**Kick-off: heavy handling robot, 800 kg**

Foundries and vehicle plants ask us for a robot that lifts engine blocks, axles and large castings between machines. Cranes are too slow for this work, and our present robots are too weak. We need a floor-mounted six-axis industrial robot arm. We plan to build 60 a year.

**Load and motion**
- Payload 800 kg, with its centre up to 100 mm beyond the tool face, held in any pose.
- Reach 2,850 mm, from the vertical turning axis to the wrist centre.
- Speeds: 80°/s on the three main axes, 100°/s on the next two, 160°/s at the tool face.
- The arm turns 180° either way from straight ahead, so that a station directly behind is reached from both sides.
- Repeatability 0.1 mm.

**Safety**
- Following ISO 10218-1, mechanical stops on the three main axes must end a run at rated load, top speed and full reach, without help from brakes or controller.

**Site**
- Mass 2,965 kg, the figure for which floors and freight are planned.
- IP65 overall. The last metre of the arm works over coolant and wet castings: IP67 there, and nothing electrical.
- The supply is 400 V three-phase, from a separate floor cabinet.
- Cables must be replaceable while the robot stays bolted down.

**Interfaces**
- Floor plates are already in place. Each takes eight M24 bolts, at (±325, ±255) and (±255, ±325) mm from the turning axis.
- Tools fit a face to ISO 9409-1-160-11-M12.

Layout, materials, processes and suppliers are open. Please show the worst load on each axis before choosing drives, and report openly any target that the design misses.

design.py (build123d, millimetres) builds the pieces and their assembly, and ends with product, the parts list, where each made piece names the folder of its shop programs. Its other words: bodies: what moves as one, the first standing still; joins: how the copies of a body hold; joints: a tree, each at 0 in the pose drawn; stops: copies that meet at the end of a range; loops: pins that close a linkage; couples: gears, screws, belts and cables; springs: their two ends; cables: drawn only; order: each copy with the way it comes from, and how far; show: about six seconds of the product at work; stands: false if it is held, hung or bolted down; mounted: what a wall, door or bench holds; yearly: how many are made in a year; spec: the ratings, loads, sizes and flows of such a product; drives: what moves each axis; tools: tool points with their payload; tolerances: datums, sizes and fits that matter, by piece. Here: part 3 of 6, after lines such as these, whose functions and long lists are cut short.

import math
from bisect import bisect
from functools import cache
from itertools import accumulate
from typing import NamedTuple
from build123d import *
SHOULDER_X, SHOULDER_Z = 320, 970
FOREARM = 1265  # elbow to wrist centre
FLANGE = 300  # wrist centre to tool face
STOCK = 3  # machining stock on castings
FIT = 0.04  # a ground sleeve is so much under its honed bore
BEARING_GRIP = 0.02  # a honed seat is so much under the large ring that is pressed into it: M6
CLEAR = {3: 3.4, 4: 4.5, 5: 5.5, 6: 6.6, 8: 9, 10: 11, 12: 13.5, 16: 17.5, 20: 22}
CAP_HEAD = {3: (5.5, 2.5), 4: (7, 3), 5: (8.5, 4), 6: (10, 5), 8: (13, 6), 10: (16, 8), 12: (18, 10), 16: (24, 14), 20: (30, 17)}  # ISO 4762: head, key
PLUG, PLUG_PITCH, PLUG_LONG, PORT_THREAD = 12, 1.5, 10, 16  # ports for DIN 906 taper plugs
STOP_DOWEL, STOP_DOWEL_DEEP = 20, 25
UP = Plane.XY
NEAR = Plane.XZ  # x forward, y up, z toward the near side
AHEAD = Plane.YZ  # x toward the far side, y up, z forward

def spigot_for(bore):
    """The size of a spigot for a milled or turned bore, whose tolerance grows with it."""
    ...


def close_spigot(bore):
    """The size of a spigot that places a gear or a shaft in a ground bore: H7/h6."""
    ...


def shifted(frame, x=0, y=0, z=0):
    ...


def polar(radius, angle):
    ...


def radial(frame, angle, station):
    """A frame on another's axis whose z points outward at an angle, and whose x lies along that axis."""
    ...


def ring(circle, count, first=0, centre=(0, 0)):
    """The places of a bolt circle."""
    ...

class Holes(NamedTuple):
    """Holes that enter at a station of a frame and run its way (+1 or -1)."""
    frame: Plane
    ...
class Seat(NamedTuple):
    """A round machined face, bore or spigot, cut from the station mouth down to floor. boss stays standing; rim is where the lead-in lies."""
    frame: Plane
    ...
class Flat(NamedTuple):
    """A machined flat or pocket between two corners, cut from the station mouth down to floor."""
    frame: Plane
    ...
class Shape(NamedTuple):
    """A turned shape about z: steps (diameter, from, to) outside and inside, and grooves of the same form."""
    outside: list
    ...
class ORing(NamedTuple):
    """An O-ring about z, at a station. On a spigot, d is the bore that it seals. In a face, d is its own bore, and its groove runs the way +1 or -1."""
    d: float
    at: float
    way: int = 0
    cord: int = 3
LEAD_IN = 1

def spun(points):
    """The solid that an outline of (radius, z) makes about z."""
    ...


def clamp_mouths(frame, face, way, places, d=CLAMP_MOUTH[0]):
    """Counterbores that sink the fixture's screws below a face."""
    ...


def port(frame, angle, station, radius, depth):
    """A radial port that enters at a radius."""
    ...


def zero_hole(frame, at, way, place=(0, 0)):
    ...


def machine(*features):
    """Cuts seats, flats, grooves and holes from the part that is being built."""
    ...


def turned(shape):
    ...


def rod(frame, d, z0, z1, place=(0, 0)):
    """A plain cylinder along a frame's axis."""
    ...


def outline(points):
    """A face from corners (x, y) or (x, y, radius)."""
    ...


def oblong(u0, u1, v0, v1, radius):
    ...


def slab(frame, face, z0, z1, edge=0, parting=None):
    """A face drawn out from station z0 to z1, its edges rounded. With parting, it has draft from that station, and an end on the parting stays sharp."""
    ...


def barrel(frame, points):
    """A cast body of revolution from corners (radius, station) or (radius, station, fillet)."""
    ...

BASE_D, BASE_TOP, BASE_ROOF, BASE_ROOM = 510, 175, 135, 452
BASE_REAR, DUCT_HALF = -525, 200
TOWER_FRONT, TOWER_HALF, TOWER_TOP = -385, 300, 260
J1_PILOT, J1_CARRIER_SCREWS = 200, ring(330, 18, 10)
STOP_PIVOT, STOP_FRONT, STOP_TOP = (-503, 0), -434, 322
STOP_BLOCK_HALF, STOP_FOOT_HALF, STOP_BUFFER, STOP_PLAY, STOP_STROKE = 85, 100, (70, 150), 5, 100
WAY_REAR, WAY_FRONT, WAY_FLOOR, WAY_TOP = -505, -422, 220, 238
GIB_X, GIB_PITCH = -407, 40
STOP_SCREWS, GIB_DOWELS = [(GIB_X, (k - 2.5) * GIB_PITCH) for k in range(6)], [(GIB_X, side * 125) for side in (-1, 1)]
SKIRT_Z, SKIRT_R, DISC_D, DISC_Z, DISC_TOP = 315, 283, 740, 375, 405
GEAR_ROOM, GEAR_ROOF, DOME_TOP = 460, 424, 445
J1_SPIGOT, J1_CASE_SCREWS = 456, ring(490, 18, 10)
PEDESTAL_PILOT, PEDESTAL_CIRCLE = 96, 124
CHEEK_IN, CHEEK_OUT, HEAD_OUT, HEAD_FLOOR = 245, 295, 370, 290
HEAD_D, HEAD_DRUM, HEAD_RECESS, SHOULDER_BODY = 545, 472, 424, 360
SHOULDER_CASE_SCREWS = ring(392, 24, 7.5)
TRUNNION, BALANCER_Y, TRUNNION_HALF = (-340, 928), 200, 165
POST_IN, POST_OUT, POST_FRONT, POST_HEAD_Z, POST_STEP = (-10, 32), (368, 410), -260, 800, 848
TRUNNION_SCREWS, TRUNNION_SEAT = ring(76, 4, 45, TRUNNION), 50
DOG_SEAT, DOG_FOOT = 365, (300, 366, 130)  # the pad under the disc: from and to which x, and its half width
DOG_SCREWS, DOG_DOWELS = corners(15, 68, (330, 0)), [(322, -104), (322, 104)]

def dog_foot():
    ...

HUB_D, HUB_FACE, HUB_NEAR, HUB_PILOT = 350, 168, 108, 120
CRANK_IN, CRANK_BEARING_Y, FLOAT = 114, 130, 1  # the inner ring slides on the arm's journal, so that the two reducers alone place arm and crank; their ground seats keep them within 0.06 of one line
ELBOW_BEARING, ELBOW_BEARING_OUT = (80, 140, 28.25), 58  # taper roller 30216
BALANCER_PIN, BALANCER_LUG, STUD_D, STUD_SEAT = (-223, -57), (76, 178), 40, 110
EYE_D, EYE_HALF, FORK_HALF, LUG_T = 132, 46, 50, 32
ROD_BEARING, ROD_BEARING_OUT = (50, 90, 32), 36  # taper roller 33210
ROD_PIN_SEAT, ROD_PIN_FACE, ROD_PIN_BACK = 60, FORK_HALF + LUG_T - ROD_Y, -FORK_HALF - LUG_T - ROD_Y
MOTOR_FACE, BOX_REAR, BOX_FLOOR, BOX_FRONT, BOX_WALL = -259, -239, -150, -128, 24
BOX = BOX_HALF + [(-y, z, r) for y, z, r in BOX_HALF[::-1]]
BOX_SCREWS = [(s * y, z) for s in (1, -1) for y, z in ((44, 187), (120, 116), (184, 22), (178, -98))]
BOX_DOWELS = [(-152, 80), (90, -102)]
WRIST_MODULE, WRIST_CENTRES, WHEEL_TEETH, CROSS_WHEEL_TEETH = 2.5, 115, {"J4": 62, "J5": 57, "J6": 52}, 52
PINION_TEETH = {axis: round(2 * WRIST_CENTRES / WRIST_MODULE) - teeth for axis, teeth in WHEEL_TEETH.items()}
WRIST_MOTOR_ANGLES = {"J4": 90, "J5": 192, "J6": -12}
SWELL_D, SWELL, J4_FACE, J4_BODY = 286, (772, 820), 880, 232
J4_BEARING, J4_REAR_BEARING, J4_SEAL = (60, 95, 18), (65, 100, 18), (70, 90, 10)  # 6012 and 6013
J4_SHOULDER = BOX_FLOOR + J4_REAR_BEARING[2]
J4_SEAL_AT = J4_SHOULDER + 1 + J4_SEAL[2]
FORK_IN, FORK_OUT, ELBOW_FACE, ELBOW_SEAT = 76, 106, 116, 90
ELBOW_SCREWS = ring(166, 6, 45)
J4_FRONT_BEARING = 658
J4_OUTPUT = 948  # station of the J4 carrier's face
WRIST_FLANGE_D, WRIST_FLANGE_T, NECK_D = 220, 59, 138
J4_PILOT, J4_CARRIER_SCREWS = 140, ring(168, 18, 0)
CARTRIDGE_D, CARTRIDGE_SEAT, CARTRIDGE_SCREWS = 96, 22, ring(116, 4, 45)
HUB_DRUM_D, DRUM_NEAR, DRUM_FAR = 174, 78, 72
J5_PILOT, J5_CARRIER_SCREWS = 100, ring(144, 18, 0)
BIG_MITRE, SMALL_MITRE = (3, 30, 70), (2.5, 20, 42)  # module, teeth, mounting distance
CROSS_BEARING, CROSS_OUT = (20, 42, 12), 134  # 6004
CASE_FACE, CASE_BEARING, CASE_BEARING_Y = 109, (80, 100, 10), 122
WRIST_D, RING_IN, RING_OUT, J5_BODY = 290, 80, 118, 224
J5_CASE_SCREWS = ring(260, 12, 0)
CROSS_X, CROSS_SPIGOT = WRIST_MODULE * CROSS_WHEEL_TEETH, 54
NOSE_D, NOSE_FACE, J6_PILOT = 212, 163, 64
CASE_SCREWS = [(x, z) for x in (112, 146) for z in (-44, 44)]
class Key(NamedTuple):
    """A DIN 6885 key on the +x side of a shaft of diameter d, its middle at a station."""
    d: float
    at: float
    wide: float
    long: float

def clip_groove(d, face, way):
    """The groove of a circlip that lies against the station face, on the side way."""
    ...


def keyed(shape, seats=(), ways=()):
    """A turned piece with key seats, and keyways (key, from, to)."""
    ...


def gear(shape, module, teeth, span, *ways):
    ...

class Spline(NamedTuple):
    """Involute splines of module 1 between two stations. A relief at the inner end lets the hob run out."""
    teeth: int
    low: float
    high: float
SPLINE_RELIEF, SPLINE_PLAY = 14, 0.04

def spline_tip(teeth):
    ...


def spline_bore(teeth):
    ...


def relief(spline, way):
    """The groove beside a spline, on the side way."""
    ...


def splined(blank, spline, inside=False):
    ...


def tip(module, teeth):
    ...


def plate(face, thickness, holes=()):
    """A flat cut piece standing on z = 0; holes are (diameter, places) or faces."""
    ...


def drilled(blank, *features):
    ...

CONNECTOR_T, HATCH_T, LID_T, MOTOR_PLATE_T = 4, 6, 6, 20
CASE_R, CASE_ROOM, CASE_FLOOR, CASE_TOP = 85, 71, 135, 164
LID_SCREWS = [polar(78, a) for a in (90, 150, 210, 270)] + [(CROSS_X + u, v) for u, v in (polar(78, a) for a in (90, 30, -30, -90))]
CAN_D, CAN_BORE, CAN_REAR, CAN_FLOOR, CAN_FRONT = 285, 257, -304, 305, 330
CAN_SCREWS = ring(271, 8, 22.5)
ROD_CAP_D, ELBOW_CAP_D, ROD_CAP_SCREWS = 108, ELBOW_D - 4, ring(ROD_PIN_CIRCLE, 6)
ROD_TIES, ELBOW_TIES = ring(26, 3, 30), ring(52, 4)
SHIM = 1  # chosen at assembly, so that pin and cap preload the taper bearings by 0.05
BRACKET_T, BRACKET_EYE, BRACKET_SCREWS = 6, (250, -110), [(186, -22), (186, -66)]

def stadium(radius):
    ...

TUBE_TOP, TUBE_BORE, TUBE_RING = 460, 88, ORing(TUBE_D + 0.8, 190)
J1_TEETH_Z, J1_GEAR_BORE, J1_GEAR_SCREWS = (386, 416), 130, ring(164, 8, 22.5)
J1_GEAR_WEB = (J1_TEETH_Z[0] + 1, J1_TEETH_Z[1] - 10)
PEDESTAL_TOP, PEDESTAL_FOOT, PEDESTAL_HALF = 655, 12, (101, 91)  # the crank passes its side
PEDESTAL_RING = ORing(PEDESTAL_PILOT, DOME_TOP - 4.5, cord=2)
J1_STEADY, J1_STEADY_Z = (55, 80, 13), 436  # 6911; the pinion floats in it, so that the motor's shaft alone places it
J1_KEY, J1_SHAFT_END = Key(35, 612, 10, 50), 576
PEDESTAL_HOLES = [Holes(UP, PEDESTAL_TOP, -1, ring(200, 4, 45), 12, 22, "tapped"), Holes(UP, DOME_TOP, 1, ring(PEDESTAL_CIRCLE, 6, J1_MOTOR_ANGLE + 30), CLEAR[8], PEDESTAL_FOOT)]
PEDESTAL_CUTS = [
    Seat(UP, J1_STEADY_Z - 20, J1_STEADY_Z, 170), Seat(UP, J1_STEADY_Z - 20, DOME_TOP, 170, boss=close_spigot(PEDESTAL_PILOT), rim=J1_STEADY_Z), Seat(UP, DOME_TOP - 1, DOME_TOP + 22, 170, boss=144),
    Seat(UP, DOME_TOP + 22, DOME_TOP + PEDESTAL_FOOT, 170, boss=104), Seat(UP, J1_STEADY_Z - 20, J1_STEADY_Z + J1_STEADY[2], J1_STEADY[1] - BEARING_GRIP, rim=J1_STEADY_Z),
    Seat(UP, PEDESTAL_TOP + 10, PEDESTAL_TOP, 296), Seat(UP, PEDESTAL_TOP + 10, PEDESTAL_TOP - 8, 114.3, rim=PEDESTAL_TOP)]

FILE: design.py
@cache
def pedestal_casting():
    low, foot, (long, wide) = J1_STEADY_Z - STOCK, DOME_TOP + PEDESTAL_FOOT + STOCK, PEDESTAL_HALF
    with BuildPart() as pedestal:
        add(barrel(UP, [(0, low), (PEDESTAL_PILOT / 2 + STOCK, low), (PEDESTAL_PILOT / 2 + STOCK, DOME_TOP - STOCK), (75, DOME_TOP - STOCK), (75, foot), (50, foot), (50, 530, 50), (wide - 2, 604, 30), (wide - 1, 632), (0, 632)]))
        add(slab(UP, oblong(-long, long, -wide, wide, 18), 622, PEDESTAL_TOP + STOCK, 2.5))
        add(barrel(UP, [(0, low - 5), (J1_STEADY[1] / 2 - STOCK, low - 5), (J1_STEADY[1] / 2 - STOCK, DOME_TOP + 1), (35, DOME_TOP + 1), (35, 536, 50), (66, 600, 14), (54, 630, 10), (54, PEDESTAL_TOP + 10), (0, PEDESTAL_TOP + 10)]), mode=Mode.SUBTRACT)
    return pedestal.part


def make_pedestal():
    return drilled(pedestal_casting(), *PEDESTAL_CUTS, PEDESTAL_RING, *PEDESTAL_HOLES)


# The dog pushes the swing stop aside onto the block's flank, at half a turn either way. Coming round from the other side, it meets the stop's nose with its neck, and swings it across.
# The buffer is then changed, and dog, stop and J1 gearing are inspected. Dog, stop and block are quenched and tempered, the last two as their bar is sold.
STOP_FLOOR, STOP_SWING, STOP_HALF, STOP_LONG = 292, 27, 20, 125
STOP_BLOCK = (BASE_REAR, STOP_FRONT, -STOP_BLOCK_HALF, STOP_BLOCK_HALF, 3)
WAY_GAP = 0.2
STOP_FOOT = (WAY_REAR + WAY_GAP, WAY_FRONT - WAY_GAP, -STOP_FOOT_HALF, STOP_FOOT_HALF, 4)
STOP_FOOT_TOP, STOP_UNDER = WAY_TOP - WAY_GAP, WAY_TOP + 1
STOP_BUFFER_AT = (-470, 286)
STOP_BUFFER_TAPS = [Holes(NEAR, side * STOP_BLOCK_HALF, -side, [STOP_BUFFER_AT], 12, 22, "tapped") for side in (1, -1)]
# The pivot is a shoulder screw to ISO 7379.
PIVOT_D = 16  # shoulder diameter, h8
PIVOT_L = 40  # shoulder length, +0.25 / 0
PIVOT_M = 12  # thread, major diameter
PIVOT_PITCH = 1.75  # thread pitch
PIVOT_B = 18  # thread length below the shoulder, neck included
PIVOT_NECK = 9.57  # neck diameter between thread and shoulder
PIVOT_NECKW = 4  # neck length, without thread
PIVOT_RELIEF = 2  # grinding relief under the head, where the shoulder doesn't guide
PIVOT_HEAD = 24  # head diameter
PIVOT_K = 10  # head height
PIVOT_HEX = 8  # hexagon socket, across flats
PIVOT_SOCKET = 6.6  # socket depth
STOP_SOCKET = Seat(UP, STOP_FLOOR + 1, STOP_FLOOR - PIVOT_L / 2, PIVOT_D, [STOP_PIVOT], rim=STOP_FLOOR)  # the pivot's shank stands in it, so that its thread isn't bent
STOP_BLOCK_HOLES = [Holes(UP, STOP_SOCKET.floor, -1, [STOP_PIVOT], PIVOT_M, PIVOT_B + 3, "tapped"), *STOP_BUFFER_TAPS]
STOP_GIB = (STOP_FRONT + 1, GIB_X + 15, -145, 145, 4)
STOP_GIB_SPOTS = Seat(UP, TOWER_TOP + 1, TOWER_TOP - 13, 20, STOP_SCREWS)
STOP_GIB_HOLES = [Holes(UP, STOP_GIB_SPOTS.floor, -1, STOP_SCREWS, CLEAR[12], STOP_GIB_SPOTS.floor - WAY_TOP), Holes(UP, TOWER_TOP, -1, GIB_DOWELS, 8, TOWER_TOP - WAY_TOP, "reamed")]
SWING_STOP_Z = (STOP_FLOOR + 0.2, STOP_TOP - 2)
SWING_STOP_SEATS = [Seat(UP, STOP_TOP, STOP_FLOOR + 19.8, 25), Seat(UP, STOP_TOP, STOP_FLOOR - 0.3, PIVOT_D + 0.1)]
DOG_EARS, DOG_SOLE, DOG_TIP, DOG_NECK, DOG_ROOT = 340, 294, 426, 399, 345
DOG_HALF, DOG_FLANK = (13, 26, 50), STOP_SWING + 7  # half widths at the tip, the neck and the root, and the slope of the flanks, which lie flat on the stop in mid stroke
DOG = [(DOG_FOOT[0] + 2, DOG_EARS + 10), (DOG_FOOT[0] + 2, DOG_EARS + 1), (320, DOG_EARS + 1, 6), (350, DOG_SOLE, 4), (DOG_TIP, DOG_SOLE, 3), (DOG_TIP, 316, 3), (385, 318, 12), (DOG_FOOT[1] - 4, DOG_EARS + 4, 12), (DOG_FOOT[1] - 4, DOG_EARS + 10)]
DOG_FACE = Flat(UP, DOG_SEAT + 10, DOG_SEAT, (DOG_FOOT[0] - 20, -DOG_FOOT[2] - 20), (DOG_FOOT[1] + 20, DOG_FOOT[2] + 20))
DOG_SPOTS = Seat(UP, DOG_EARS - 5, DOG_EARS + STOCK, 26, DOG_SCREWS)
DOG_HOLES = [Holes(UP, DOG_SEAT, -1, DOG_SCREWS, CLEAR[16], DOG_SEAT - DOG_SPOTS.floor), Holes(UP, DOG_SEAT, -1, DOG_DOWELS, STOP_DOWEL, DOG_SEAT - DOG_EARS, "reamed")]


def stop_flank(x, inset=0):
    """A point on the block's flank, so far ahead of the pivot."""
    swing = math.radians(STOP_SWING)
    return STOP_PIVOT[0] + x, x * math.tan(swing) + (STOP_HALF - inset) / math.cos(swing)


def stop_vee():
    """The room in which the stop swings."""
    side = [stop_flank(100), (*stop_flank(10), 12), (BASE_REAR - 30, stop_flank(10)[1])]
    return outline(side + [(p[0], -p[1], *p[2:]) for p in side[::-1]])


def make_stop_block():
    with BuildPart() as block:
        add(slab(UP, oblong(*STOP_FOOT), WAY_FLOOR, STOP_FOOT_TOP))
        chamfer(block.edges().group_by(Axis.Z)[0], LEAD_IN)
        add(slab(UP, oblong(*STOP_FOOT) & oblong(*STOP_BLOCK), STOP_FOOT_TOP, STOP_UNDER))
        add(slab(UP, oblong(*STOP_BLOCK), STOP_UNDER, STOP_TOP))
        add(slab(UP, stop_vee(), STOP_FLOOR, STOP_TOP + 1), mode=Mode.SUBTRACT)
        machine(STOP_SOCKET, *STOP_BLOCK_HOLES)
    return block.part


def make_stop_gib():
    return drilled(slab(UP, oblong(*STOP_GIB), WAY_TOP, TOWER_TOP), STOP_GIB_SPOTS, *STOP_GIB_HOLES)


def swing_stop_outline():
    with BuildSketch() as face:
        SlotCenterPoint(((STOP_LONG - STOP_HALF) / 2, 0), (0, 0), 2 * STOP_HALF)
    return face.face()


def make_swing_stop():
    return drilled(slab(UP, swing_stop_outline(), *SWING_STOP_Z), *SWING_STOP_SEATS)


@cache
def dog_casting():
    slope, (tip, neck, root) = math.tan(math.radians(DOG_FLANK)), DOG_HALF
    side = [(DOG_FOOT[0], root), (DOG_ROOT, root, 8), (DOG_NECK, neck, 12), (DOG_TIP - (neck - tip) / slope, neck, 4), (DOG_TIP + 5, tip - 5 * slope)]
    with BuildPart() as dog:
        add(slab(NEAR, outline(DOG), -DOG_FOOT[2], DOG_FOOT[2]))
        add(slab(UP, outline(side + [(p[0], -p[1], *p[2:]) for p in side[::-1]]), STOP_FLOOR, DOG_SEAT), mode=Mode.INTERSECT)
        add(slab(UP, dog_foot(), DOG_EARS, DOG_SEAT + STOCK))
    return dog.part


def make_stop_dog():
    return drilled(dog_casting(), DOG_FACE, DOG_SPOTS, *DOG_HOLES)


# ================================================================ shoulder motor plate: stations outward from the robot's middle
PLATE_SEAT, PLATE_FLANGE, PLATE_ROOF, PLATE_FACE, PLATE_PILOT = 350, 368, 375, 410, 330
PLATE_PORTS = Holes(UP, PLATE_FACE, -1, [(0, 146), (0, -146)], PLUG, PLATE_FACE - PLATE_ROOF, "port")
PLATE_INNER = [Seat(UP, PLATE_SEAT - 10, PLATE_SEAT, 424), Seat(UP, PLATE_SEAT - 10, PLATE_SEAT + 14, PLATE_PILOT, rim=PLATE_SEAT)]
PLATE_OUTER = [Seat(UP, PLATE_FACE + 10, PLATE_FACE, 350), Seat(UP, PLATE_FACE + 10, PLATE_ROOF - 1, 200, rim=PLATE_FACE), Seat(UP, PLATE_FLANGE + 8, PLATE_FLANGE, 424, boss=368)]
PLATE_HOLES = [Holes(UP, PLATE_FLANGE, -1, SHOULDER_CASE_SCREWS, CLEAR[12], PLATE_FLANGE - PLATE_SEAT), Holes(UP, PLATE_FACE, -1, ring(235, 4, 45), 12, 21, "tapped"), PLATE_PORTS]


def plate_casting():
    low, seat, lean = PLATE_SEAT - STOCK, PLATE_PILOT / 2 - STOCK, 0.6
    return barrel(UP, [(seat + lean, low), (208, low), (208 - lean, PLATE_FLANGE + STOCK), (182, PLATE_FLANGE + STOCK, 1.5), (181, PLATE_FACE - 10, 8), (168, PLATE_FACE + STOCK), (97, PLATE_FACE + STOCK), (97 - lean, PLATE_ROOF),
                       (seat - 4, PLATE_ROOF, 3), (seat - 3, PLATE_SEAT + 11), (seat, PLATE_SEAT + 11)])


def make_shoulder_motor_plate():
    return drilled(plate_casting(), *PLATE_INNER, *PLATE_OUTER, *PLATE_HOLES)


# ================================================================ pivots: stations toward the far side
# The pin's head bears on the near cone and the cap's sleeve on the far one. Tie screws draw the cap onto the pin's end, over a shim that sets the bearings, so that their thrust (35 kN at the elbow) closes through the pin.
# The cap holds the pivot to the fork's far cheek; the head floats in the near one, under a cover.
class Pivot(NamedTuple):
    pin: Shape
    cap: Shape
    cover: Shape
    pin_taps: Holes
    flange_holes: Holes
    tie_holes: Holes


PIN_PLAY, COVER_SPIGOT = 0.02, 3


def pivot(bore, cone, seat, face, flange, thick, screws, screw, ties, tie):
    """cone and face: the stations of the bearings' backs and of the fork's outer faces. flange and thick: the size of cap and cover."""
    return Pivot(Shape([(seat - FIT, COVER_SPIGOT + 1 - face, -cone), (bore - PIN_PLAY, -cone, face - SHIM)], edge=1), Shape([(seat - FIT, cone, face), (flange, face, face + thick)], [(bore, cone, face)], edge=1),
                 Shape([(spigot_for(seat), face - COVER_SPIGOT, face), (flange, face, face + thick)], edge=1),
                 Holes(UP, face - SHIM, -1, ties, tie, 2.5 * tie, "tapped"), Holes(UP, face + thick, -1, screws, CLEAR[screw], thick), Holes(UP, face + thick, -1, ties, CLEAR[tie], thick))


ROD_PIVOT = pivot(ROD_BEARING[0], ROD_BEARING_OUT, ROD_PIN_SEAT, FORK_HALF + LUG_T, ROD_CAP_D, 10, ROD_CAP_SCREWS, 8, ROD_TIES, 10)
ELBOW_PIVOT = pivot(ELBOW_BEARING[0], ELBOW_BEARING_OUT, ELBOW_SEAT, ELBOW_FACE, ELBOW_CAP_D, 14, ELBOW_SCREWS, 12, ELBOW_TIES, 12)


def make_pivot_pin(pivot):
    return drilled(turned(pivot.pin), pivot.pin_taps)


def make_pivot_cap(pivot):
    return drilled(turned(pivot.cap), pivot.flange_holes, pivot.tie_holes)


def make_pivot_cover(pivot):
    return drilled(turned(pivot.cover), pivot.flange_holes)


# ================================================================ balancer: z from the trunnions toward the arm's pin, y across
class Spring(NamedTuple):
    """A coil spring with closed and ground ends, between the stations of its seats."""
    wire: float
    outer: float
    coils: float
    free: float
    hand: str
    rear: float
    front: float


BALANCER_RUN = (SHOULDER_X + BALANCER_PIN[0] - TRUNNION[0], SHOULDER_Z + BALANCER_PIN[1] - TRUNNION[1])
BALANCER_LONG = math.hypot(*BALANCER_RUN)
CAN_GUIDE, CAN_BUSH, TRUNNION_BUSH = 215, (50, 55, 40), (40, 44, 25)
PISTON_BACK, PISTON_FRONT, PISTON_THREAD = -294, -228, (42, 2)
ROD_SHOULDER, ROD_THREAD = 345, (33, 2, 40)
# Piston and rod end are screwed tight onto the rod's shoulders with thread lock, wherever their threads end, and set screws with brass tips press on the threads.
SET_SCREW, PISTON_HUB, ROD_END_SHANK = (8, 10), 62, 52
SET_SCREWS_AT = [(PISTON_THREAD[0] / 2, PISTON_FRONT - 13), (ROD_THREAD[0] / 2, ROD_SHOULDER + 24)]  # radius and station of each tip
# The springs give 69 N/mm and pull 20 to 35 kN: 7.9 of the 17.8 kN m that the loaded arm asks of J2 at full reach. They are hot coiled from ground bar, preset and peened.
# Over J2's whole stroke their corrected stress swings by 355 and 375 MPa, up to 815, which such bar bears two million times, and their coils keep the gap of EN 13906-1.
SPRINGS = {"Balancer spring": Spring(26, 246, 10, 875, "right", -284, CAN_FLOOR - 6), "Balancer inner spring": Spring(20, 188, 12.5, 840, "left", -276, CAN_FLOOR - 14)}
OUTER_SPRING, INNER_SPRING = SPRINGS.values()
OUTER_PILOT, INNER_PILOT = (spring.outer - 2 * spring.wire - 2 for spring in SPRINGS.values())
CAN_PAD = CAN_D / 2 + 7
CAN_MOUTH = Seat(UP, CAN_REAR - 10, CAN_REAR, CAN_D + 10)
CAN_CLAMPS = Holes(UP, CAN_FRONT, -1, ring(144, 4, 45), PLUG, CAN_FRONT - CAN_FLOOR, "port")  # take the fixture's screws, then plugs
CAN_GUIDE_BORE = Holes(UP, CAN_FRONT, -1, [(0, 0)], CAN_BUSH[1], CAN_FRONT - CAN_GUIDE + 1, "reamed")
CAN_BORES = [Holes(NEAR, side * TRUNNION_HALF, -side, [(0, 0)], TRUNNION_BUSH[1], TRUNNION_HALF - CAN_BORE / 2 + 4, "reamed") for side in (1, -1)]
CAN_HOLES = [Holes(UP, CAN_REAR, 1, CAN_SCREWS, 6, 12, "tapped"), Holes(AHEAD, -CAN_PAD, 1, [(0, 0)], 12, CAN_PAD - CAN_BORE / 2 + 1, "tapped through")]
PISTON = Shape([(OUTER_SPRING.outer, PISTON_BACK, OUTER_SPRING.rear), (OUTER_PILOT, OUTER_SPRING.rear, INNER_SPRING.rear), (INNER_PILOT, INNER_SPRING.rear, INNER_SPRING.rear + 10), (PISTON_HUB, INNER_SPRING.rear + 10, PISTON_FRONT)],
               [(PISTON_THREAD[0], PISTON_BACK, PISTON_FRONT)], edge=1)
SPANNER_HOLES = Holes(UP, PISTON_BACK, 1, ring(120, 2), 10, 12, "pointed")
PISTON_TAP, ROD_END_TAP = (Holes(NEAR, d / 2, -1, [(0, at - zero)], SET_SCREW[0], d / 2 - tip + 0.5, "tapped through") for d, zero, (tip, at) in zip((PISTON_HUB, ROD_END_SHANK), (0, BALANCER_LONG), SET_SCREWS_AT))
SPRING_SEAT = Shape([(INNER_PILOT, INNER_SPRING.front - 10, INNER_SPRING.front), (OUTER_PILOT, INNER_SPRING.front, OUTER_SPRING.front), (OUTER_SPRING.outer + 2, OUTER_SPRING.front, CAN_FLOOR)],
                    [(99, INNER_SPRING.front - 10, OUTER_SPRING.front), (112, OUTER_SPRING.front, CAN_FLOOR)], edge=1)
PISTON_ROD = Shape([(PISTON_THREAD[0], PISTON_BACK, PISTON_FRONT), (CAN_BUSH[0] - 0.08, PISTON_FRONT, ROD_SHOULDER), (ROD_THREAD[0], ROD_SHOULDER, ROD_SHOULDER + ROD_THREAD[2])],
                   grooves=[(39, PISTON_FRONT - 6, PISTON_FRONT), (30, ROD_SHOULDER, ROD_SHOULDER + 6)], edge=1.5)
TRUNNION_POST = POST_OUT[1] - BALANCER_Y
TRUNNION_PIN = Shape([(TRUNNION_BUSH[0] - 0.06, TRUNNION_HALF - TRUNNION_BUSH[2], TRUNNION_HALF + 1), (spigot_for(TRUNNION_SEAT), TRUNNION_HALF + 1, TRUNNION_POST), (96, TRUNNION_POST, TRUNNION_POST + 12)], edge=1)
TRUNNION_PIN_HOLES = Holes(UP, TRUNNION_POST + 12, -1, ring(76, 4, 45), CLEAR[8], 12)
ROD_END_HALF = BALANCER_Y - BALANCER_LUG[1]
# The stud goes in from between the turret's cheeks, onto the cone of its counterbore. It ends short of the washer, so that the screw clamps the ball.
STUD_BACK, STUD_NECK, STUD_WASHER = STUD_SEAT - 8 - BALANCER_Y, STUD_SEAT + 3 - BALANCER_Y, (CLEAR[12], 56, 8)
BALANCER_STUD = Shape([(STUD_D + 8, STUD_BACK, STUD_NECK - 2.4), ((STUD_D + 8, STUD_D - PIN_PLAY), STUD_NECK - 2.4, STUD_NECK), (STUD_D - PIN_PLAY, STUD_NECK, ROD_END_HALF - 1)], [(CLEAR[12], STUD_BACK, ROD_END_HALF - 1)])


@cache
def can_skin():
    r = CAN_D / 2
    with BuildPart() as can:
        add(barrel(UP, [(0, CAN_REAR - STOCK), (r, CAN_REAR - STOCK), (r, CAN_FRONT - 6, 30), (106, CAN_FRONT - 5), (102, CAN_FRONT), (0, CAN_FRONT)]))
        add(barrel(NEAR, [(0, -TRUNNION_HALF), (36, -TRUNNION_HALF, 3), (46, 10 - r), (46, r - 10), (36, TRUNNION_HALF, 3), (0, TRUNNION_HALF)]))
        add(barrel(AHEAD, [(0, -CAN_PAD), (17, -CAN_PAD), (24, 8 - r), (0, 8 - r)]))
    return can.part


def can_room():
    r, bore = CAN_BORE / 2, CAN_BUSH[1] / 2 - STOCK
    return barrel(UP, [(0, CAN_REAR - 60), (r, CAN_REAR - 60), (r, CAN_FLOOR, 4), (48, CAN_FLOOR, 6), (45, CAN_GUIDE, 4), (bore, CAN_GUIDE), (bore, CAN_FRONT + 50), (0, CAN_FRONT + 50)])


def make_balancer_can():
    return drilled(can_skin() - can_room(), CAN_MOUTH, CAN_CLAMPS, CAN_GUIDE_BORE, *CAN_BORES, *CAN_HOLES)


def make_piston():
    return drilled(turned(PISTON), SPANNER_HOLES, PISTON_TAP)


def make_spring_seat():
    return turned(SPRING_SEAT)


def make_piston_rod():
    return turned(PISTON_ROD)


def make_balancer_stud():
    return turned(BALANCER_STUD)


def make_trunnion_pin():
    return drilled(turned(TRUNNION_PIN), TRUNNION_PIN_HOLES)


def make_balancer_spring(spring):
    return make_tube(spring.outer - 2 * spring.wire, spring.outer, spring.front - spring.rear)


# ================================================================ wrist drives in the forearm: stations along the forearm axis
WRIST_MOTORS = {axis: polar(WRIST_CENTRES, angle) for axis, angle in WRIST_MOTOR_ANGLES.items()}
# The three gear pairs run at 16 to 18 m/s in a bath of 0.8 l of gear oil, ISO VG 150, with the open rear bearings. A seal ahead of each bearing keeps the forearm dry.
MOTOR_PLATE_PORTS = Holes(UP, MOTOR_FACE, 1, [(-86, 96), (86, 96), (0, -82)], PLUG, MOTOR_PLATE_T, "port")  # vent, filler and drain
J6_BEARING_AT, J6_SHOULDER_D = MOTOR_FACE + 5, 36
J6_SHOULDER = J6_BEARING_AT + CROSS_BEARING[2]
MOTOR_PLATE_SEATS = [Seat(UP, MOTOR_FACE - 1, BOX_REAR + 0.5, 110, list(WRIST_MOTORS.values()), rim=MOTOR_FACE), Seat(UP, MOTOR_FACE - 1, J6_SHOULDER, CROSS_BEARING[1], rim=MOTOR_FACE), Seat(UP, J6_SHOULDER - 1, BOX_REAR + 0.5, J6_SHOULDER_D)]
BEARING_CAP = Shape([(72, MOTOR_FACE - 6, MOTOR_FACE), (spigot_for(CROSS_BEARING[1]), MOTOR_FACE, J6_BEARING_AT)], [(J6_SHOULDER_D, MOTOR_FACE - 1, J6_BEARING_AT)])
BEARING_CAP_HOLES = Holes(UP, MOTOR_FACE - 6, 1, ring(58, 4, 45), CLEAR[5], 6)
MOTOR_PLATE_HOLES = [Holes(UP, MOTOR_FACE, 1, BOX_SCREWS, CLEAR[12], MOTOR_PLATE_T), Holes(UP, MOTOR_FACE, 1, BOX_DOWELS, 8, MOTOR_PLATE_T, "reamed"), MOTOR_PLATE_PORTS, Holes(UP, MOTOR_FACE, 1, BEARING_CAP_HOLES.places, 5, 12, "tapped"),
                     Holes(UP, MOTOR_FACE, 1, [p for at in WRIST_MOTORS.values() for p in ring(130, 4, 45, at)] + BRACKET_SCREWS, 8, 12, "tapped")]
WHEEL_AT = {"J6": (-234, -214), "J5": (-208, -188), "J4": (-181, -161)}
SHAFT_REAR = {"J6": J6_BEARING_AT - 3, "J5": WHEEL_AT["J5"][0] - 4, "J4": WHEEL_AT["J4"][0] - 5}
J5_BEARING, J5_BEARING_AT, SNAP_RING = (40, 52, 7), SHAFT_REAR["J4"] + 5, (53.5, 1.5, 2.3)  # 6808; the ring's groove, thickness and width
J5_SHOULDER = J5_BEARING_AT + J5_BEARING[2]
SHAFT_SEALS = {"J4": (J4_SEAL, J4_SEAL_AT), "J5": ((42, 50, 7), J5_SHOULDER + 8), "J6": ((24, 32, 4), SHAFT_REAR["J5"] + 4)}  # size, and the station of its back
SLIDE = 0.02  # inner rings and the J4 wheel go on by hand
# The other wheels and the mitre gears are bored so much under size and shrunk onto ground seats. By friction alone they hold three times the peak torque, 72 N m on J5's shafts and 54 on J6's;
# their keys are small, as the tubes' thin walls ask, and only back that up. The J4 wheel's key sees 47 MPa at the peak.
SHRINK = 0.05
WHEEL_KEYS = {"J4": Key(65, -165.5, 8, 28), "J5": Key(40, -197, 6, 20), "J6": Key(20, -226, 6, 20)}
TEETH_STEPS = {axis: (tip(WRIST_MODULE, teeth), *WHEEL_AT[axis]) for axis, teeth in WHEEL_TEETH.items()}
WHEELS = {  # each hub reaches to the inner ring of its shaft's rear bearing, which places that shaft both ways
    "J4": Shape([TEETH_STEPS["J4"], (75, WHEEL_AT["J4"][1], BOX_FLOOR)], [(65, WHEEL_AT["J4"][0], BOX_FLOOR)]),
    "J5": Shape([TEETH_STEPS["J5"], (46, WHEEL_AT["J5"][1], J5_BEARING_AT)], [(40 - SHRINK, WHEEL_AT["J5"][0], J5_BEARING_AT)]),
    "J6": Shape([(28, J6_SHOULDER, WHEEL_AT["J6"][0]), TEETH_STEPS["J6"]], [(20 - SHRINK, J6_SHOULDER, WHEEL_AT["J6"][1])]),
}
PINION_BACK = MOTOR_FACE + 5
PINION_KEY = Key(22, MOTOR_FACE + 24, 6, 32)
PINIONS = {axis: Shape([(40, PINION_BACK, a - 1), (tip(WRIST_MODULE, PINION_TEETH[axis]), a - 1, b + 1)], [(PINION_KEY.d, PINION_BACK, b + 1)]) for axis, (a, b) in WHEEL_AT.items()}
STUB_BEARING, NOSE_BEARING = (45, 75, 16), (20, 32, 7)  # 6009, 6804
# Each shaft has a floating bearing at its front, in the nose or in the tube round it, and ends in splines. Sleeves join J5 and J6 to the wrist's stub shafts.
SPLINES = {"J4": Spline(58, 694, 726), "J5": Spline(38, 742, 768), "J6": Spline(18, 726, 746)}
STUB_SPLINES = {"J5": Spline(38, 843, 869), "J6": Spline(18, 748, 768)}
FRONT_BEARINGS = {"J4": J4_FRONT_BEARING, "J5": SPLINES["J4"].high - J5_BEARING[2], "J6": 704}
THIN_GRIP = BEARING_GRIP / 2


def front_end(axis, d, start, journal, play=2 * FLOAT):
    """The steps of a drive shaft from its body, which begins at start, to its splines. play lies between its shoulder and the bearing."""
    shoulder, spline = FRONT_BEARINGS[axis] - play, SPLINES[axis]
    return [(d, start, shoulder), (journal, shoulder, relief(spline, -1)[1]), (spline_tip(spline.teeth), relief(spline, -1)[1], spline.high)]


def seal_land(axis, start):
    """The ground step that a seal's lip runs on, from the station start to 4 past the seal."""
    (d, _, _), back = SHAFT_SEALS[axis]
    return d, start, back + 4


LANDS = {"J4": seal_land("J4", J4_SHOULDER), "J5": seal_land("J5", J5_SHOULDER), "J6": seal_land("J6", WHEEL_AT["J6"][1])}
J5_SEAL_SEAT, J6_SEAL_SEAT = ((SHAFT_SEALS[axis][0][1], start, SHAFT_SEALS[axis][1]) for axis, start in (("J5", J5_SHOULDER), ("J6", SHAFT_REAR["J5"])))

SHAFTS = {
    "J4": Shape([(65 - SLIDE, SHAFT_REAR["J4"], J4_SHOULDER), LANDS["J4"], *front_end("J4", 72, LANDS["J4"][2], J4_BEARING[0] - SLIDE)],
                [(J5_BEARING[1], SHAFT_REAR["J4"], J5_SHOULDER), J5_SEAL_SEAT, (48, J5_SEAL_SEAT[2], FRONT_BEARINGS["J5"]), (J5_BEARING[1] - THIN_GRIP, FRONT_BEARINGS["J5"], SPLINES["J4"].high)],
                [clip_groove(65, WHEEL_AT["J4"][0], -1), relief(SPLINES["J4"], -1)], 0.3, [(SNAP_RING[0], J5_BEARING_AT - SNAP_RING[1] - 0.1, J5_BEARING_AT)]),
    "J5": Shape([(40 - SLIDE, SHAFT_REAR["J5"], J5_SHOULDER), LANDS["J5"], *front_end("J5", 45, LANDS["J5"][2], J5_BEARING[0] - SLIDE)],
                [J6_SEAL_SEAT, (30, J6_SEAL_SEAT[2], FRONT_BEARINGS["J6"] - 2 * FLOAT), (NOSE_BEARING[1], FRONT_BEARINGS["J6"] - 2 * FLOAT, SPLINES["J5"].high)], [clip_groove(40, WHEEL_AT["J5"][0], -1), relief(SPLINES["J5"], -1)], 0.3),
    "J6": Shape([(20 - SLIDE, SHAFT_REAR["J6"], WHEEL_AT["J6"][1]), LANDS["J6"], *front_end("J6", 26, LANDS["J6"][2], NOSE_BEARING[0] + THIN_GRIP, 0)], grooves=[clip_groove(20, J6_BEARING_AT, -1), relief(SPLINES["J6"], -1)]),
}
# A sleeve is pushed home on its stub and bonded there with retaining compound, so that it stays while the wrist goes on; the shaft slides in it.
SLEEVE_SPLINES = {axis: stub._replace(low=relief(SPLINES[axis], -1)[1] + FLOAT, high=stub.high + SPLINE_RELIEF) for axis, stub in STUB_SPLINES.items()}
SLEEVES = {axis: Shape([(teeth + 10, low, high)], [(spline_bore(teeth), low, high)], edge=1.5) for axis, (teeth, low, high) in SLEEVE_SPLINES.items()}

# in the wrist's neck
CARTRIDGE_REAR, CARTRIDGE_FRONT = J4_OUTPUT + CARTRIDGE_SEAT - 10, FOREARM - BIG_MITRE[2]
MITRE_HUB, MITRE_SHIM = 23, 1  # from a mitre gear's shoulder to its clip; shim rings on both sides of its hub are picked to set the backlash to 0.1
J5_STUB_REAR, J6_MITRE_BACK = STUB_SPLINES["J5"].low, FOREARM - SMALL_MITRE[2]
CARTRIDGE = Shape([(136, CARTRIDGE_REAR, CARTRIDGE_REAR + 10), (spigot_for(CARTRIDGE_D), CARTRIDGE_REAR + 10, CARTRIDGE_REAR + 50), (92, CARTRIDGE_REAR + 50, CARTRIDGE_FRONT)],
                  [(STUB_BEARING[1], CARTRIDGE_REAR, CARTRIDGE_REAR + STUB_BEARING[2]), (68, CARTRIDGE_REAR + STUB_BEARING[2], CARTRIDGE_FRONT - STUB_BEARING[2]), (STUB_BEARING[1], CARTRIDGE_FRONT - STUB_BEARING[2], CARTRIDGE_FRONT)])
CARTRIDGE_HOLES = Holes(UP, CARTRIDGE_REAR, 1, CARTRIDGE_SCREWS, CLEAR[6], 10)
J5_MITRE_KEY, J6_MITRE_KEY = Key(45, CARTRIDGE_FRONT + 11, 8, 20), Key(20, J6_MITRE_BACK + 11, 6, 20)
STUB_RELIEFS = {axis: relief(spline, 1) for axis, spline in STUB_SPLINES.items()}
J5_STUB = Shape([(spline_tip(STUB_SPLINES["J5"].teeth), J5_STUB_REAR, STUB_RELIEFS["J5"][2]), (40, STUB_RELIEFS["J5"][2], CARTRIDGE_REAR - 10), (52, CARTRIDGE_REAR - 10, CARTRIDGE_REAR), (45 - SLIDE, CARTRIDGE_REAR, J6_MITRE_BACK - 1)],
                [(NOSE_BEARING[1], J5_STUB_REAR, J5_STUB_REAR + NOSE_BEARING[2]), (24, J5_STUB_REAR + NOSE_BEARING[2], J6_MITRE_BACK - NOSE_BEARING[2]), (NOSE_BEARING[1], J6_MITRE_BACK - NOSE_BEARING[2], J6_MITRE_BACK - 1)],
                [STUB_RELIEFS["J5"], clip_groove(45, CARTRIDGE_FRONT + MITRE_HUB, 1)])
J6_STUB = Shape([(spline_tip(STUB_SPLINES["J6"].teeth), STUB_SPLINES["J6"].low, STUB_RELIEFS["J6"][2]), (20 - SLIDE, STUB_RELIEFS["J6"][2], J5_STUB_REAR + 12), (22, J5_STUB_REAR + 12, J6_MITRE_BACK - NOSE_BEARING[2]),
                 (20 - SLIDE, J6_MITRE_BACK - NOSE_BEARING[2], J6_MITRE_BACK + MITRE_HUB + 3)], grooves=[STUB_RELIEFS["J6"], clip_groove(20, J5_STUB_REAR, -1), clip_groove(20, J6_MITRE_BACK + MITRE_HUB, 1)], edge=0.4)


def motor_plate_blank():
    return Pos(0, 0, MOTOR_FACE) * plate(outline(BOX), MOTOR_PLATE_T, [(seat.d - 2 * STOCK, seat.places) for seat in MOTOR_PLATE_SEATS[::2]])


def make_wrist_motor_plate():
    return drilled(motor_plate_blank(), *MOTOR_PLATE_SEATS, *MOTOR_PLATE_HOLES)


def make_bearing_cap():
    return drilled(turned(BEARING_CAP), BEARING_CAP_HOLES)


def through(shape, key):
    return key, shape.inside[0][1], shape.inside[-1][2]


def make_pinion(axis):
    return gear(PINIONS[axis], WRIST_MODULE, PINION_TEETH[axis], PINIONS[axis].outside[1][1:], through(PINIONS[axis], PINION_KEY))


def make_wheel(axis):
    return gear(WHEELS[axis], WRIST_MODULE, WHEEL_TEETH[axis], WHEEL_AT[axis], through(WHEELS[axis], WHEEL_KEYS[axis]))


def make_drive_shaft(axis):
    return splined(keyed(SHAFTS[axis], [WHEEL_KEYS[axis]]), SPLINES[axis])


def make_sleeve(axis):
    return splined(turned(SLEEVES[axis]), SLEEVE_SPLINES[axis], inside=True)


def make_cartridge():
    return drilled(turned(CARTRIDGE), CARTRIDGE_HOLES)


def make_j5_stub():
    return splined(keyed(J5_STUB, [J5_MITRE_KEY]), STUB_SPLINES["J5"])


def make_j6_stub():
    return splined(keyed(J6_STUB, [J6_MITRE_KEY]), STUB_SPLINES["J6"])


# ================================================================ J6 train in the far cheek: stations from the wrist's middle plane
CROSS_TEETH = (CROSS_OUT + 4, CROSS_OUT + 24)
CROSS_KEYS = [Key(20, SMALL_MITRE[2] - 11, 6, 20), Key(20, CROSS_OUT + 12, 6, 20)]
CROSS_SHAFT = Shape([(20 - SLIDE, SMALL_MITRE[2] - MITRE_HUB - 3, CROSS_TEETH[1] + 3)], grooves=[clip_groove(20, SMALL_MITRE[2] - MITRE_HUB, -1), clip_groove(20, CROSS_TEETH[1], 1)])
CROSS_WHEEL = Shape([(30, CROSS_OUT, CROSS_TEETH[0]), (tip(WRIST_MODULE, CROSS_WHEEL_TEETH), *CROSS_TEETH)], [(20 - SHRINK, CROSS_OUT, CROSS_TEETH[1])])
CASE_PORTS = [port(shifted(UP, CROSS_X / 2), angle, 148, CASE_R - 0.5, CASE_R - CASE_ROOM) for angle in (90, -90)]
CASE_INNER = [
    Seat(UP, SMALL_MITRE[2] - 10, SMALL_MITRE[2], 70, [(CROSS_X, 0)]), Seat(UP, SMALL_MITRE[2] - 10, CASE_FACE, 460, [(CROSS_X, 0)], boss=spigot_for(CROSS_SPIGOT), rim=SMALL_MITRE[2]),
    Seat(UP, SMALL_MITRE[2] - 10, SMALL_MITRE[2] + CROSS_BEARING[2], CROSS_BEARING[1], [(CROSS_X, 0)], rim=SMALL_MITRE[2]), Seat(UP, CASE_FACE - 5, CASE_BEARING_Y + CASE_BEARING[2], CASE_BEARING[1] - BEARING_GRIP, rim=CASE_FACE)]
CASE_OUTER = [Flat(UP, CASE_TOP + 10, CASE_TOP, (-CASE_R - 20, -CASE_R - 20), (CROSS_X + CASE_R + 20, CASE_R + 20)), Seat(UP, CASE_FLOOR + 3, CROSS_OUT - CROSS_BEARING[2], CROSS_BEARING[1], [(CROSS_X, 0)], rim=CASE_FLOOR), Seat(UP, CASE_FLOOR + 3, CASE_FACE + 15, 18, CASE_SCREWS)]
CASE_HOLES = [Holes(UP, CASE_FACE, 1, CASE_SCREWS, CLEAR[10], 15), *CASE_PORTS, Holes(UP, CASE_TOP, -1, LID_SCREWS, 6, 12, "tapped")]


def make_cross_shaft():
    return keyed(CROSS_SHAFT, CROSS_KEYS)


def make_cross_wheel():
    return gear(CROSS_WHEEL, WRIST_MODULE, CROSS_WHEEL_TEETH, CROSS_TEETH, through(CROSS_WHEEL, CROSS_KEYS[1]))


def case_skin():
    top, spigot = CASE_TOP + STOCK, CROSS_SPIGOT / 2 + STOCK
    with BuildPart() as case:
        add(slab(UP, stadium(CASE_R), CASE_FACE - STOCK, top, parting=top))
        add(barrel(shifted(UP, CROSS_X), [(0, SMALL_MITRE[2] - STOCK), (spigot, SMALL_MITRE[2] - STOCK), (spigot + 2, CASE_FACE), (0, CASE_FACE)]))
    return case.part


def case_rooms():
    seat = CASE_BEARING[1] / 2 - STOCK
    with BuildPart() as rooms:
        add(slab(UP, stadium(CASE_ROOM), CASE_FLOOR, CASE_TOP + 30))
        add([rod(UP, 2 * seat, CASE_FACE - 30, CASE_FLOOR + 1), rod(UP, CROSS_BEARING[1] - 2 * STOCK, SMALL_MITRE[2] - 30, CASE_FLOOR + 1, (CROSS_X, 0))])
    return rooms.part


def make_gear_case():
    return drilled(case_skin() - case_rooms(), *CASE_INNER, *CASE_OUTER, clamp_mouths(UP, CASE_FACE, 1, CASE_SCREWS), *CASE_HOLES)


# ================================================================ round wrist cover, output hub and tool flange
COVER_SEAT, COVER_FLANGE, COVER_ROOF, COVER_FACE = 140, 152, 168, 188
DIMPLE, DIMPLE_CIRCLE, DIMPLE_DEEP = (46, 17), 158, 11
COVER_CUTS = [Seat(UP, COVER_SEAT - 10, COVER_SEAT, WRIST_D + 10), Seat(UP, COVER_SEAT - 10, COVER_SEAT + 14, J5_BODY, rim=COVER_SEAT), Seat(UP, COVER_SEAT - 1, COVER_FACE, WRIST_D + 10, boss=WRIST_D), Seat(UP, COVER_FLANGE + 8, COVER_FLANGE, WRIST_D + 10, boss=243)]
COVER_HOLES = Holes(UP, COVER_SEAT, 1, J5_CASE_SCREWS, CLEAR[10], COVER_FLANGE - COVER_SEAT)
J5_INLET = port(UP, 75, 164, 120.5, 19)
J6_OUTPUT, J6_BODY, HUB_SEAM, HUB_WEB = 256, 170, 240, 271
FLANGE_SCREWS = ring(126, 12, 15)
OUTPUT_HUB = Shape([(NOSE_D, 187, HUB_SEAM), (spigot_for(196), HUB_SEAM, HUB_WEB)], [(J6_BODY + 4, 187, J6_OUTPUT), (60, J6_OUTPUT, HUB_WEB)], edge=1)
OUTPUT_HUB_HOLES = Holes(UP, HUB_WEB, -1, FLANGE_SCREWS, CLEAR[10], HUB_WEB - J6_OUTPUT)
TOOL_FLANGE = Shape([(NOSE_D, HUB_SEAM + 1, FLANGE - 12), (200, FLANGE - 12, FLANGE)], [(196, HUB_SEAM + 1, HUB_WEB), (60, HUB_WEB, FLANGE - 8), (100, FLANGE - 8, FLANGE)], edge=1)  # ISO 9409-1-160-11-M12
TOOL_CIRCLE = ring(160, 12, 90)
TOOL_FLANGE_SPOTS = Seat(UP, FLANGE + 1, FLANGE - 12, 17.5, FLANGE_SCREWS)
TOOL_FLANGE_HOLES = [Holes(UP, FLANGE - 12, -1, FLANGE_SCREWS, CLEAR[10], FLANGE - 12 - HUB_WEB), Holes(UP, FLANGE, -1, TOOL_CIRCLE[1:], 12, FLANGE - HUB_WEB, "tapped through"), Holes(UP, FLANGE, -1, TOOL_CIRCLE[:1], 12, 14, "reamed"),
                     zero_hole(radial(UP, 90, FLANGE - 20), NOSE_D / 2, -1)]


@cache
def cover_casting():
    low, seat, rim = COVER_SEAT - STOCK, J5_BODY / 2 - STOCK, WRIST_D / 2 + STOCK
    with BuildPart() as cover:
        add(barrel(UP, [(seat + 0.4, low), (rim, low), (rim - 0.5, COVER_FLANGE + STOCK), (120.5, COVER_FLANGE + STOCK), (119.5, COVER_FACE - 10, 10), (110, COVER_FACE, 8), (0, COVER_FACE), (0, COVER_ROOF), (seat - 6, COVER_ROOF, 5), (seat - 3, COVER_SEAT + 11), (seat, COVER_SEAT + 11)]))
        for angle in (90, 210, 330):
            with BuildSketch(Plane.XY.offset(COVER_FACE + 0.5).rotated((0, 0, angle))) as mouth:
                with Locations((DIMPLE_CIRCLE / 2, 0)):
                    Ellipse(DIMPLE[1], DIMPLE[0])
            with BuildSketch(Plane.XY.offset(COVER_FACE - DIMPLE_DEEP).rotated((0, 0, angle))) as floor:
                with Locations((DIMPLE_CIRCLE / 2, 0)):
                    Ellipse(DIMPLE[1] - 7, DIMPLE[0] - 12)
            loft([mouth.sketch, floor.sketch], mode=Mode.SUBTRACT)
    return cover.part


def make_wrist_cover():
    return drilled(cover_casting(), *COVER_CUTS, COVER_HOLES, J5_INLET)


def make_output_hub():
    return drilled(turned(OUTPUT_HUB), OUTPUT_HUB_HOLES)


def make_tool_flange():
    return drilled(turned(TOOL_FLANGE), TOOL_FLANGE_SPOTS, *TOOL_FLANGE_HOLES)


# ================================================================ bought units, drawn to their outer sizes
GAP = 0.03  # between the fixed and the moving part of a unit
TERMINAL_T, TERMINAL_HIGH, TERMINAL_LONG = 1.7, 2.8, 18  # a ring terminal's palm, and where its wire leaves


class Motor(NamedTuple):
    """A flanged servo motor: its face lies on z = 0 and its shaft points to +z."""
    square: float
    flange: float
    long: float
    cap: tuple  # encoder cap: diameter, length
    pilot: float
    circle: float
    screw: int
    shaft: float
    key: Key
    end_thread: int
    rotor: tuple  # diameter, length
    seal: ORing
    plugs: tuple = (23, 23)  # the threads of its power and its encoder socket


SHOULDER_MOTOR = Motor(220, 18, 380, (130, 62), 200, 235, 12, 110, Key(42, 75, 12, 50), 0, (124, 260), ORing(205, 0, -1), (40, 23))
J1_MOTOR = Motor(180, 18, 305, (90, 75), 114.3, 200, 12, PEDESTAL_TOP - J1_SHAFT_END, J1_KEY._replace(at=PEDESTAL_TOP - J1_KEY.at), 12, (104, 190), ORing(122, 0, -1))
WRIST_MOTOR = Motor(120, 12, 258, (78, 50), 110, 130, 8, 44, PINION_KEY._replace(at=PINION_KEY.at - MOTOR_FACE), 8, (68, 170), ORing(113, 0, -1, 2))
PLUG_SIZES, SOCKET_LONG = {23: (27, 44, 1), 40: (54, 90, 1.5)}, 34  # M23 and M40 connectors: diameter, length, pitch


def sockets(motor):
    """The mouths of the power and the encoder socket, which face the flange."""
    return [(motor.square / 2 + PLUG_SIZES[d][0] / 2 + 2.5, side * motor.square / 6, SOCKET_LONG + 6 - motor.long) for side, d in zip((1, -1), motor.plugs)]


def rotor_shape(motor, gap):
    d, (big, long) = motor.key.d, motor.rotor
    return Shape([(d + 2 * gap, 20 - motor.long - gap, -30 - long - gap), (big + 2 * 30 * gap, -30 - long - gap, -30 + gap), (d + 8 + 2 * gap, -30 + gap, 5), (d + 2 * gap, 5, motor.shaft)], edge=0)


def make_motor(motor):
    half, relief = motor.square / 2, motor.circle / 2 - CAP_HEAD[motor.screw][0] / 2 - 2
    with BuildPart() as case:
        add(slab(UP, oblong(-half, half, -half, half, motor.square / 14), -motor.flange, 0))
        with BuildSketch(Plane.XY.offset(-motor.flange)):
            Rectangle(motor.square - 2, motor.square - 2)
            Rectangle(2 * relief, 2 * relief, rotation=45, mode=Mode.INTERSECT)
        extrude(amount=motor.flange - motor.long)
        chamfer(case.edges().group_by(Axis.Z)[0], 4)
        add(barrel(UP, [(0, 1 - motor.long), (motor.cap[0] / 2, 1 - motor.long), (motor.cap[0] / 2, -motor.long - motor.cap[1], 6), (0, -motor.long - motor.cap[1])]))
        add(rod(UP, close_spigot(motor.pilot), -1, 4))
        for (x, y, z), d in zip(sockets(motor), motor.plugs):
            wall = d / 2 + 2.5
            add(slab(UP, oblong(half - 4, x + wall, y - wall, y + wall, 5), z - SOCKET_LONG, z))
            add(rod(UP, d, z - 14, z, (x, y)), mode=Mode.SUBTRACT)
        add(turned(rotor_shape(motor, GAP)), mode=Mode.SUBTRACT)
        machine(motor.seal, Holes(UP, 0, -1, ring(motor.circle, 4, 45), CLEAR[motor.screw], motor.flange))
    return case.part


def make_rotor(motor):
    with BuildPart() as rotor:
        add(keyed(rotor_shape(motor, 0), [motor.key]))
        if motor.end_thread:
            add(rod(UP, motor.end_thread, motor.shaft - 28, motor.shaft), mode=Mode.SUBTRACT)
    return rotor.part


def make_plug(d):
    big, long, _ = PLUG_SIZES[d]
    return turned(Shape([(d, -12, 0), (big, 0, long - 24), ((big - 3, 2 * big / 3), long - 24, long)]))


class Reducer(NamedTuple):
    """A cycloidal reducer about z: its case, output carrier and input shaft. The ridges are its main and input bearings."""
    case: list
    bore: float
    carrier: list
    hollow: list
    ridges: tuple
    input: Shape
    input_ridge: tuple  # diameter, station
    case_seal: ORing
    carrier_seals: list


J1_REDUCER = Reducer([(462, 215, 262), (526, 262, SKIRT_Z), (close_spigot(J1_SPIGOT), SKIRT_Z, SKIRT_Z + 22)], 400, [(spigot_for(J1_PILOT), BASE_TOP - 7, BASE_TOP), (404, BASE_TOP, 213), (400 - 2 * GAP, 213, 345)], [(TUBE_RING.d, BASE_TOP - 7, 205), (104, 205, 250), (150 + 2 * GAP, 250, 345)], (236, 312),
                     Shape([(150, 251, 348), (190, 348, J1_GEAR_WEB[0]), (close_spigot(J1_GEAR_BORE), J1_GEAR_WEB[0], J1_GEAR_WEB[0] + 14)], [(104, 251, J1_GEAR_WEB[0] + 14)]), (150, 300), ORing(J1_SPIGOT, SKIRT_Z + 11), [ORing(360, BASE_TOP, 1)])
SHOULDER_KEY = SHOULDER_MOTOR.key._replace(at=PLATE_FACE - SHOULDER_MOTOR.key.at)
SHOULDER_REDUCER = Reducer([(close_spigot(SHOULDER_BODY), 195, HEAD_FLOOR), (420, HEAD_FLOOR, PLATE_SEAT), (close_spigot(PLATE_PILOT), PLATE_SEAT, PLATE_SEAT + 12)], 312, [(close_spigot(HUB_PILOT), HUB_FACE - 10, HUB_FACE), (324, HUB_FACE, 193), (312 - 2 * GAP, 193, 360)], [(70 + 2 * GAP, 275, 360)], (215, 323),
                           Shape([(70, 276, 397)], [(SHOULDER_KEY.d, 298, 397)]), (70, 287), ORing(PLATE_PILOT, PLATE_SEAT + 6), [ORing(d, HUB_FACE, 1) for d in (235, 300)])
J4_INPUT_SPLINE = SPLINES["J4"]._replace(low=SPLINES["J4"].low + 2, high=SPLINES["J4"].high + 2)
J4_REDUCER = Reducer([(spigot_for(J4_BODY), 816, J4_FACE), (SWELL_D, J4_FACE, 924)], 204, [(204 - 2 * GAP, 820, 926), (WRIST_FLANGE_D, 926, J4_OUTPUT), (spigot_for(J4_PILOT), J4_OUTPUT, J4_OUTPUT + 6)], [(84 + 2 * GAP, 820, 940), (128, 940, J4_OUTPUT + 6)], (829, 914),
                     Shape([(72, J4_INPUT_SPLINE.low, 810), (84, 810, 905)], [(spline_bore(J4_INPUT_SPLINE.teeth), *J4_INPUT_SPLINE[1:]), (62, J4_INPUT_SPLINE.high, 905)], edge=1.5), (84, 870), ORing(J4_BODY, J4_FACE - 10), [ORing(190, J4_OUTPUT, -1)])
J5_INPUT_KEY = J5_MITRE_KEY._replace(at=BIG_MITRE[2] - 11)
J5_REDUCER = Reducer([(spigot_for(J5_BODY), 86, RING_OUT), (WRIST_D, RING_OUT, COVER_SEAT), (spigot_for(J5_BODY), COVER_SEAT, COVER_SEAT + 12)], 196, [(spigot_for(J5_PILOT), DRUM_NEAR - 6, DRUM_NEAR), (170, DRUM_NEAR, 84), (196 - 2 * GAP, 84, 162)], [(54 + 2 * GAP, DRUM_NEAR - 6, 162)], (98, 134),
                     Shape([(45 - SLIDE, BIG_MITRE[2] - MITRE_HUB - 4, BIG_MITRE[2]), (54, BIG_MITRE[2], 155)], grooves=[clip_groove(45, BIG_MITRE[2] - MITRE_HUB, -1)]), (54, 110), ORing(J5_BODY, COVER_SEAT + 6), [ORing(161, DRUM_NEAR, 1, 2)])
J6_MITRE_AT = CROSS_X + SMALL_MITRE[2]
J6_INPUT_KEY = Key(20, J6_MITRE_AT - 11, 6, 20)
J6_REDUCER = Reducer([(spigot_for(J6_PILOT), NOSE_FACE - 6, NOSE_FACE), (NOSE_D, NOSE_FACE, NOSE_FACE + 10), (J6_BODY, NOSE_FACE + 10, 250)], 150, [(150 - 2 * GAP, 184, 251), (160, 251, J6_OUTPUT), (spigot_for(60), J6_OUTPUT, J6_OUTPUT + 8)], [(28 + 2 * GAP, 184, 240)], (198, 236),
                     Shape([(20 - SLIDE, J6_MITRE_AT - MITRE_HUB - 3, J6_MITRE_AT), (28, J6_MITRE_AT, 238)], grooves=[clip_groove(20, J6_MITRE_AT - MITRE_HUB, -1)]), (28, 210), ORing(80, NOSE_FACE, 1), [])
J1_CASE_SEAT, SHOULDER_CARRIER_SEAT, J4_CARRIER_SEAT, J5_CARRIER_SEAT = 280, 305, 850, 150
J1_OUTLET, J4_OUTLET = (port(UP, angle, station, d / 2, (d - unit.bore) / 2 + 1) for unit, angle, station, d in ((J1_REDUCER, 100, 251, J1_REDUCER.case[0][0]), (J4_REDUCER, 0, 897, SWELL_D)))
J6_INLET = Holes(UP, J6_REDUCER.carrier[-1][2], -1, [(0, 0)], PLUG, 25, "port")


def ridge(d, station, size):
    return spun([(d / 2 - 1, station - size - 1), (d / 2 + size, station), (d / 2 - 1, station + size + 1)])


def make_reducer_case(unit, *features, rear_wall=None):
    z0, z1 = unit.case[0][1], unit.case[-1][2]
    bore = [(58, z0, rear_wall), (unit.bore, rear_wall, z1)] if rear_wall else [(unit.bore, z0, z1)]
    with BuildPart() as case:
        add(turned(Shape(unit.case, bore, edge=1)))
        add([ridge(unit.bore, z, 6) for z in unit.ridges], mode=Mode.SUBTRACT)
        machine(unit.case_seal, *features)
    return case.part


def make_reducer_carrier(unit, *features):
    with BuildPart() as carrier:
        add(turned(Shape(unit.carrier, unit.hollow, edge=1)))
        add([ridge(unit.bore - 2 * GAP, z, 6) for z in unit.ridges])
        add(ridge(unit.input_ridge[0] + 2 * GAP, unit.input_ridge[1], 4), mode=Mode.SUBTRACT)
        machine(*unit.carrier_seals, *features)
    return carrier.part


def make_reducer_input(unit, *features, seats=(), ways=()):
    with BuildPart() as shaft:
        add(keyed(unit.input, seats, ways))
        add(ridge(*unit.input_ridge, 4))
        machine(*features)
    return shaft.part


J1_CARRIER_TAPS = Holes(UP, BASE_TOP, 1, J1_CARRIER_SCREWS, 16, 30, "tapped")
J1_INPUT_TAPS = Holes(UP, J1_GEAR_WEB[0], -1, J1_GEAR_SCREWS, 8, 20, "tapped")
J6_CARRIER_TAPS = Holes(UP, J6_OUTPUT, -1, FLANGE_SCREWS, 10, 22, "tapped")


def case_holes(unit, places, screw):
    """Clearance holes through the flange of a reducer's case."""
    _, z0, z1 = max(unit.case)
    return Holes(UP, z0, 1, places, CLEAR[screw], z1 - z0)


def sunk(places, screw, outside, seat, inside):
    """Counterbored holes from the station outside, their floors at seat, through to inside."""
    way = int(math.copysign(1, inside - outside))
    return Holes(UP, outside, way, places, CAP_HEAD[screw][0] + 2, abs(seat - outside)), Holes(UP, seat, way, places, CLEAR[screw], abs(inside - seat))
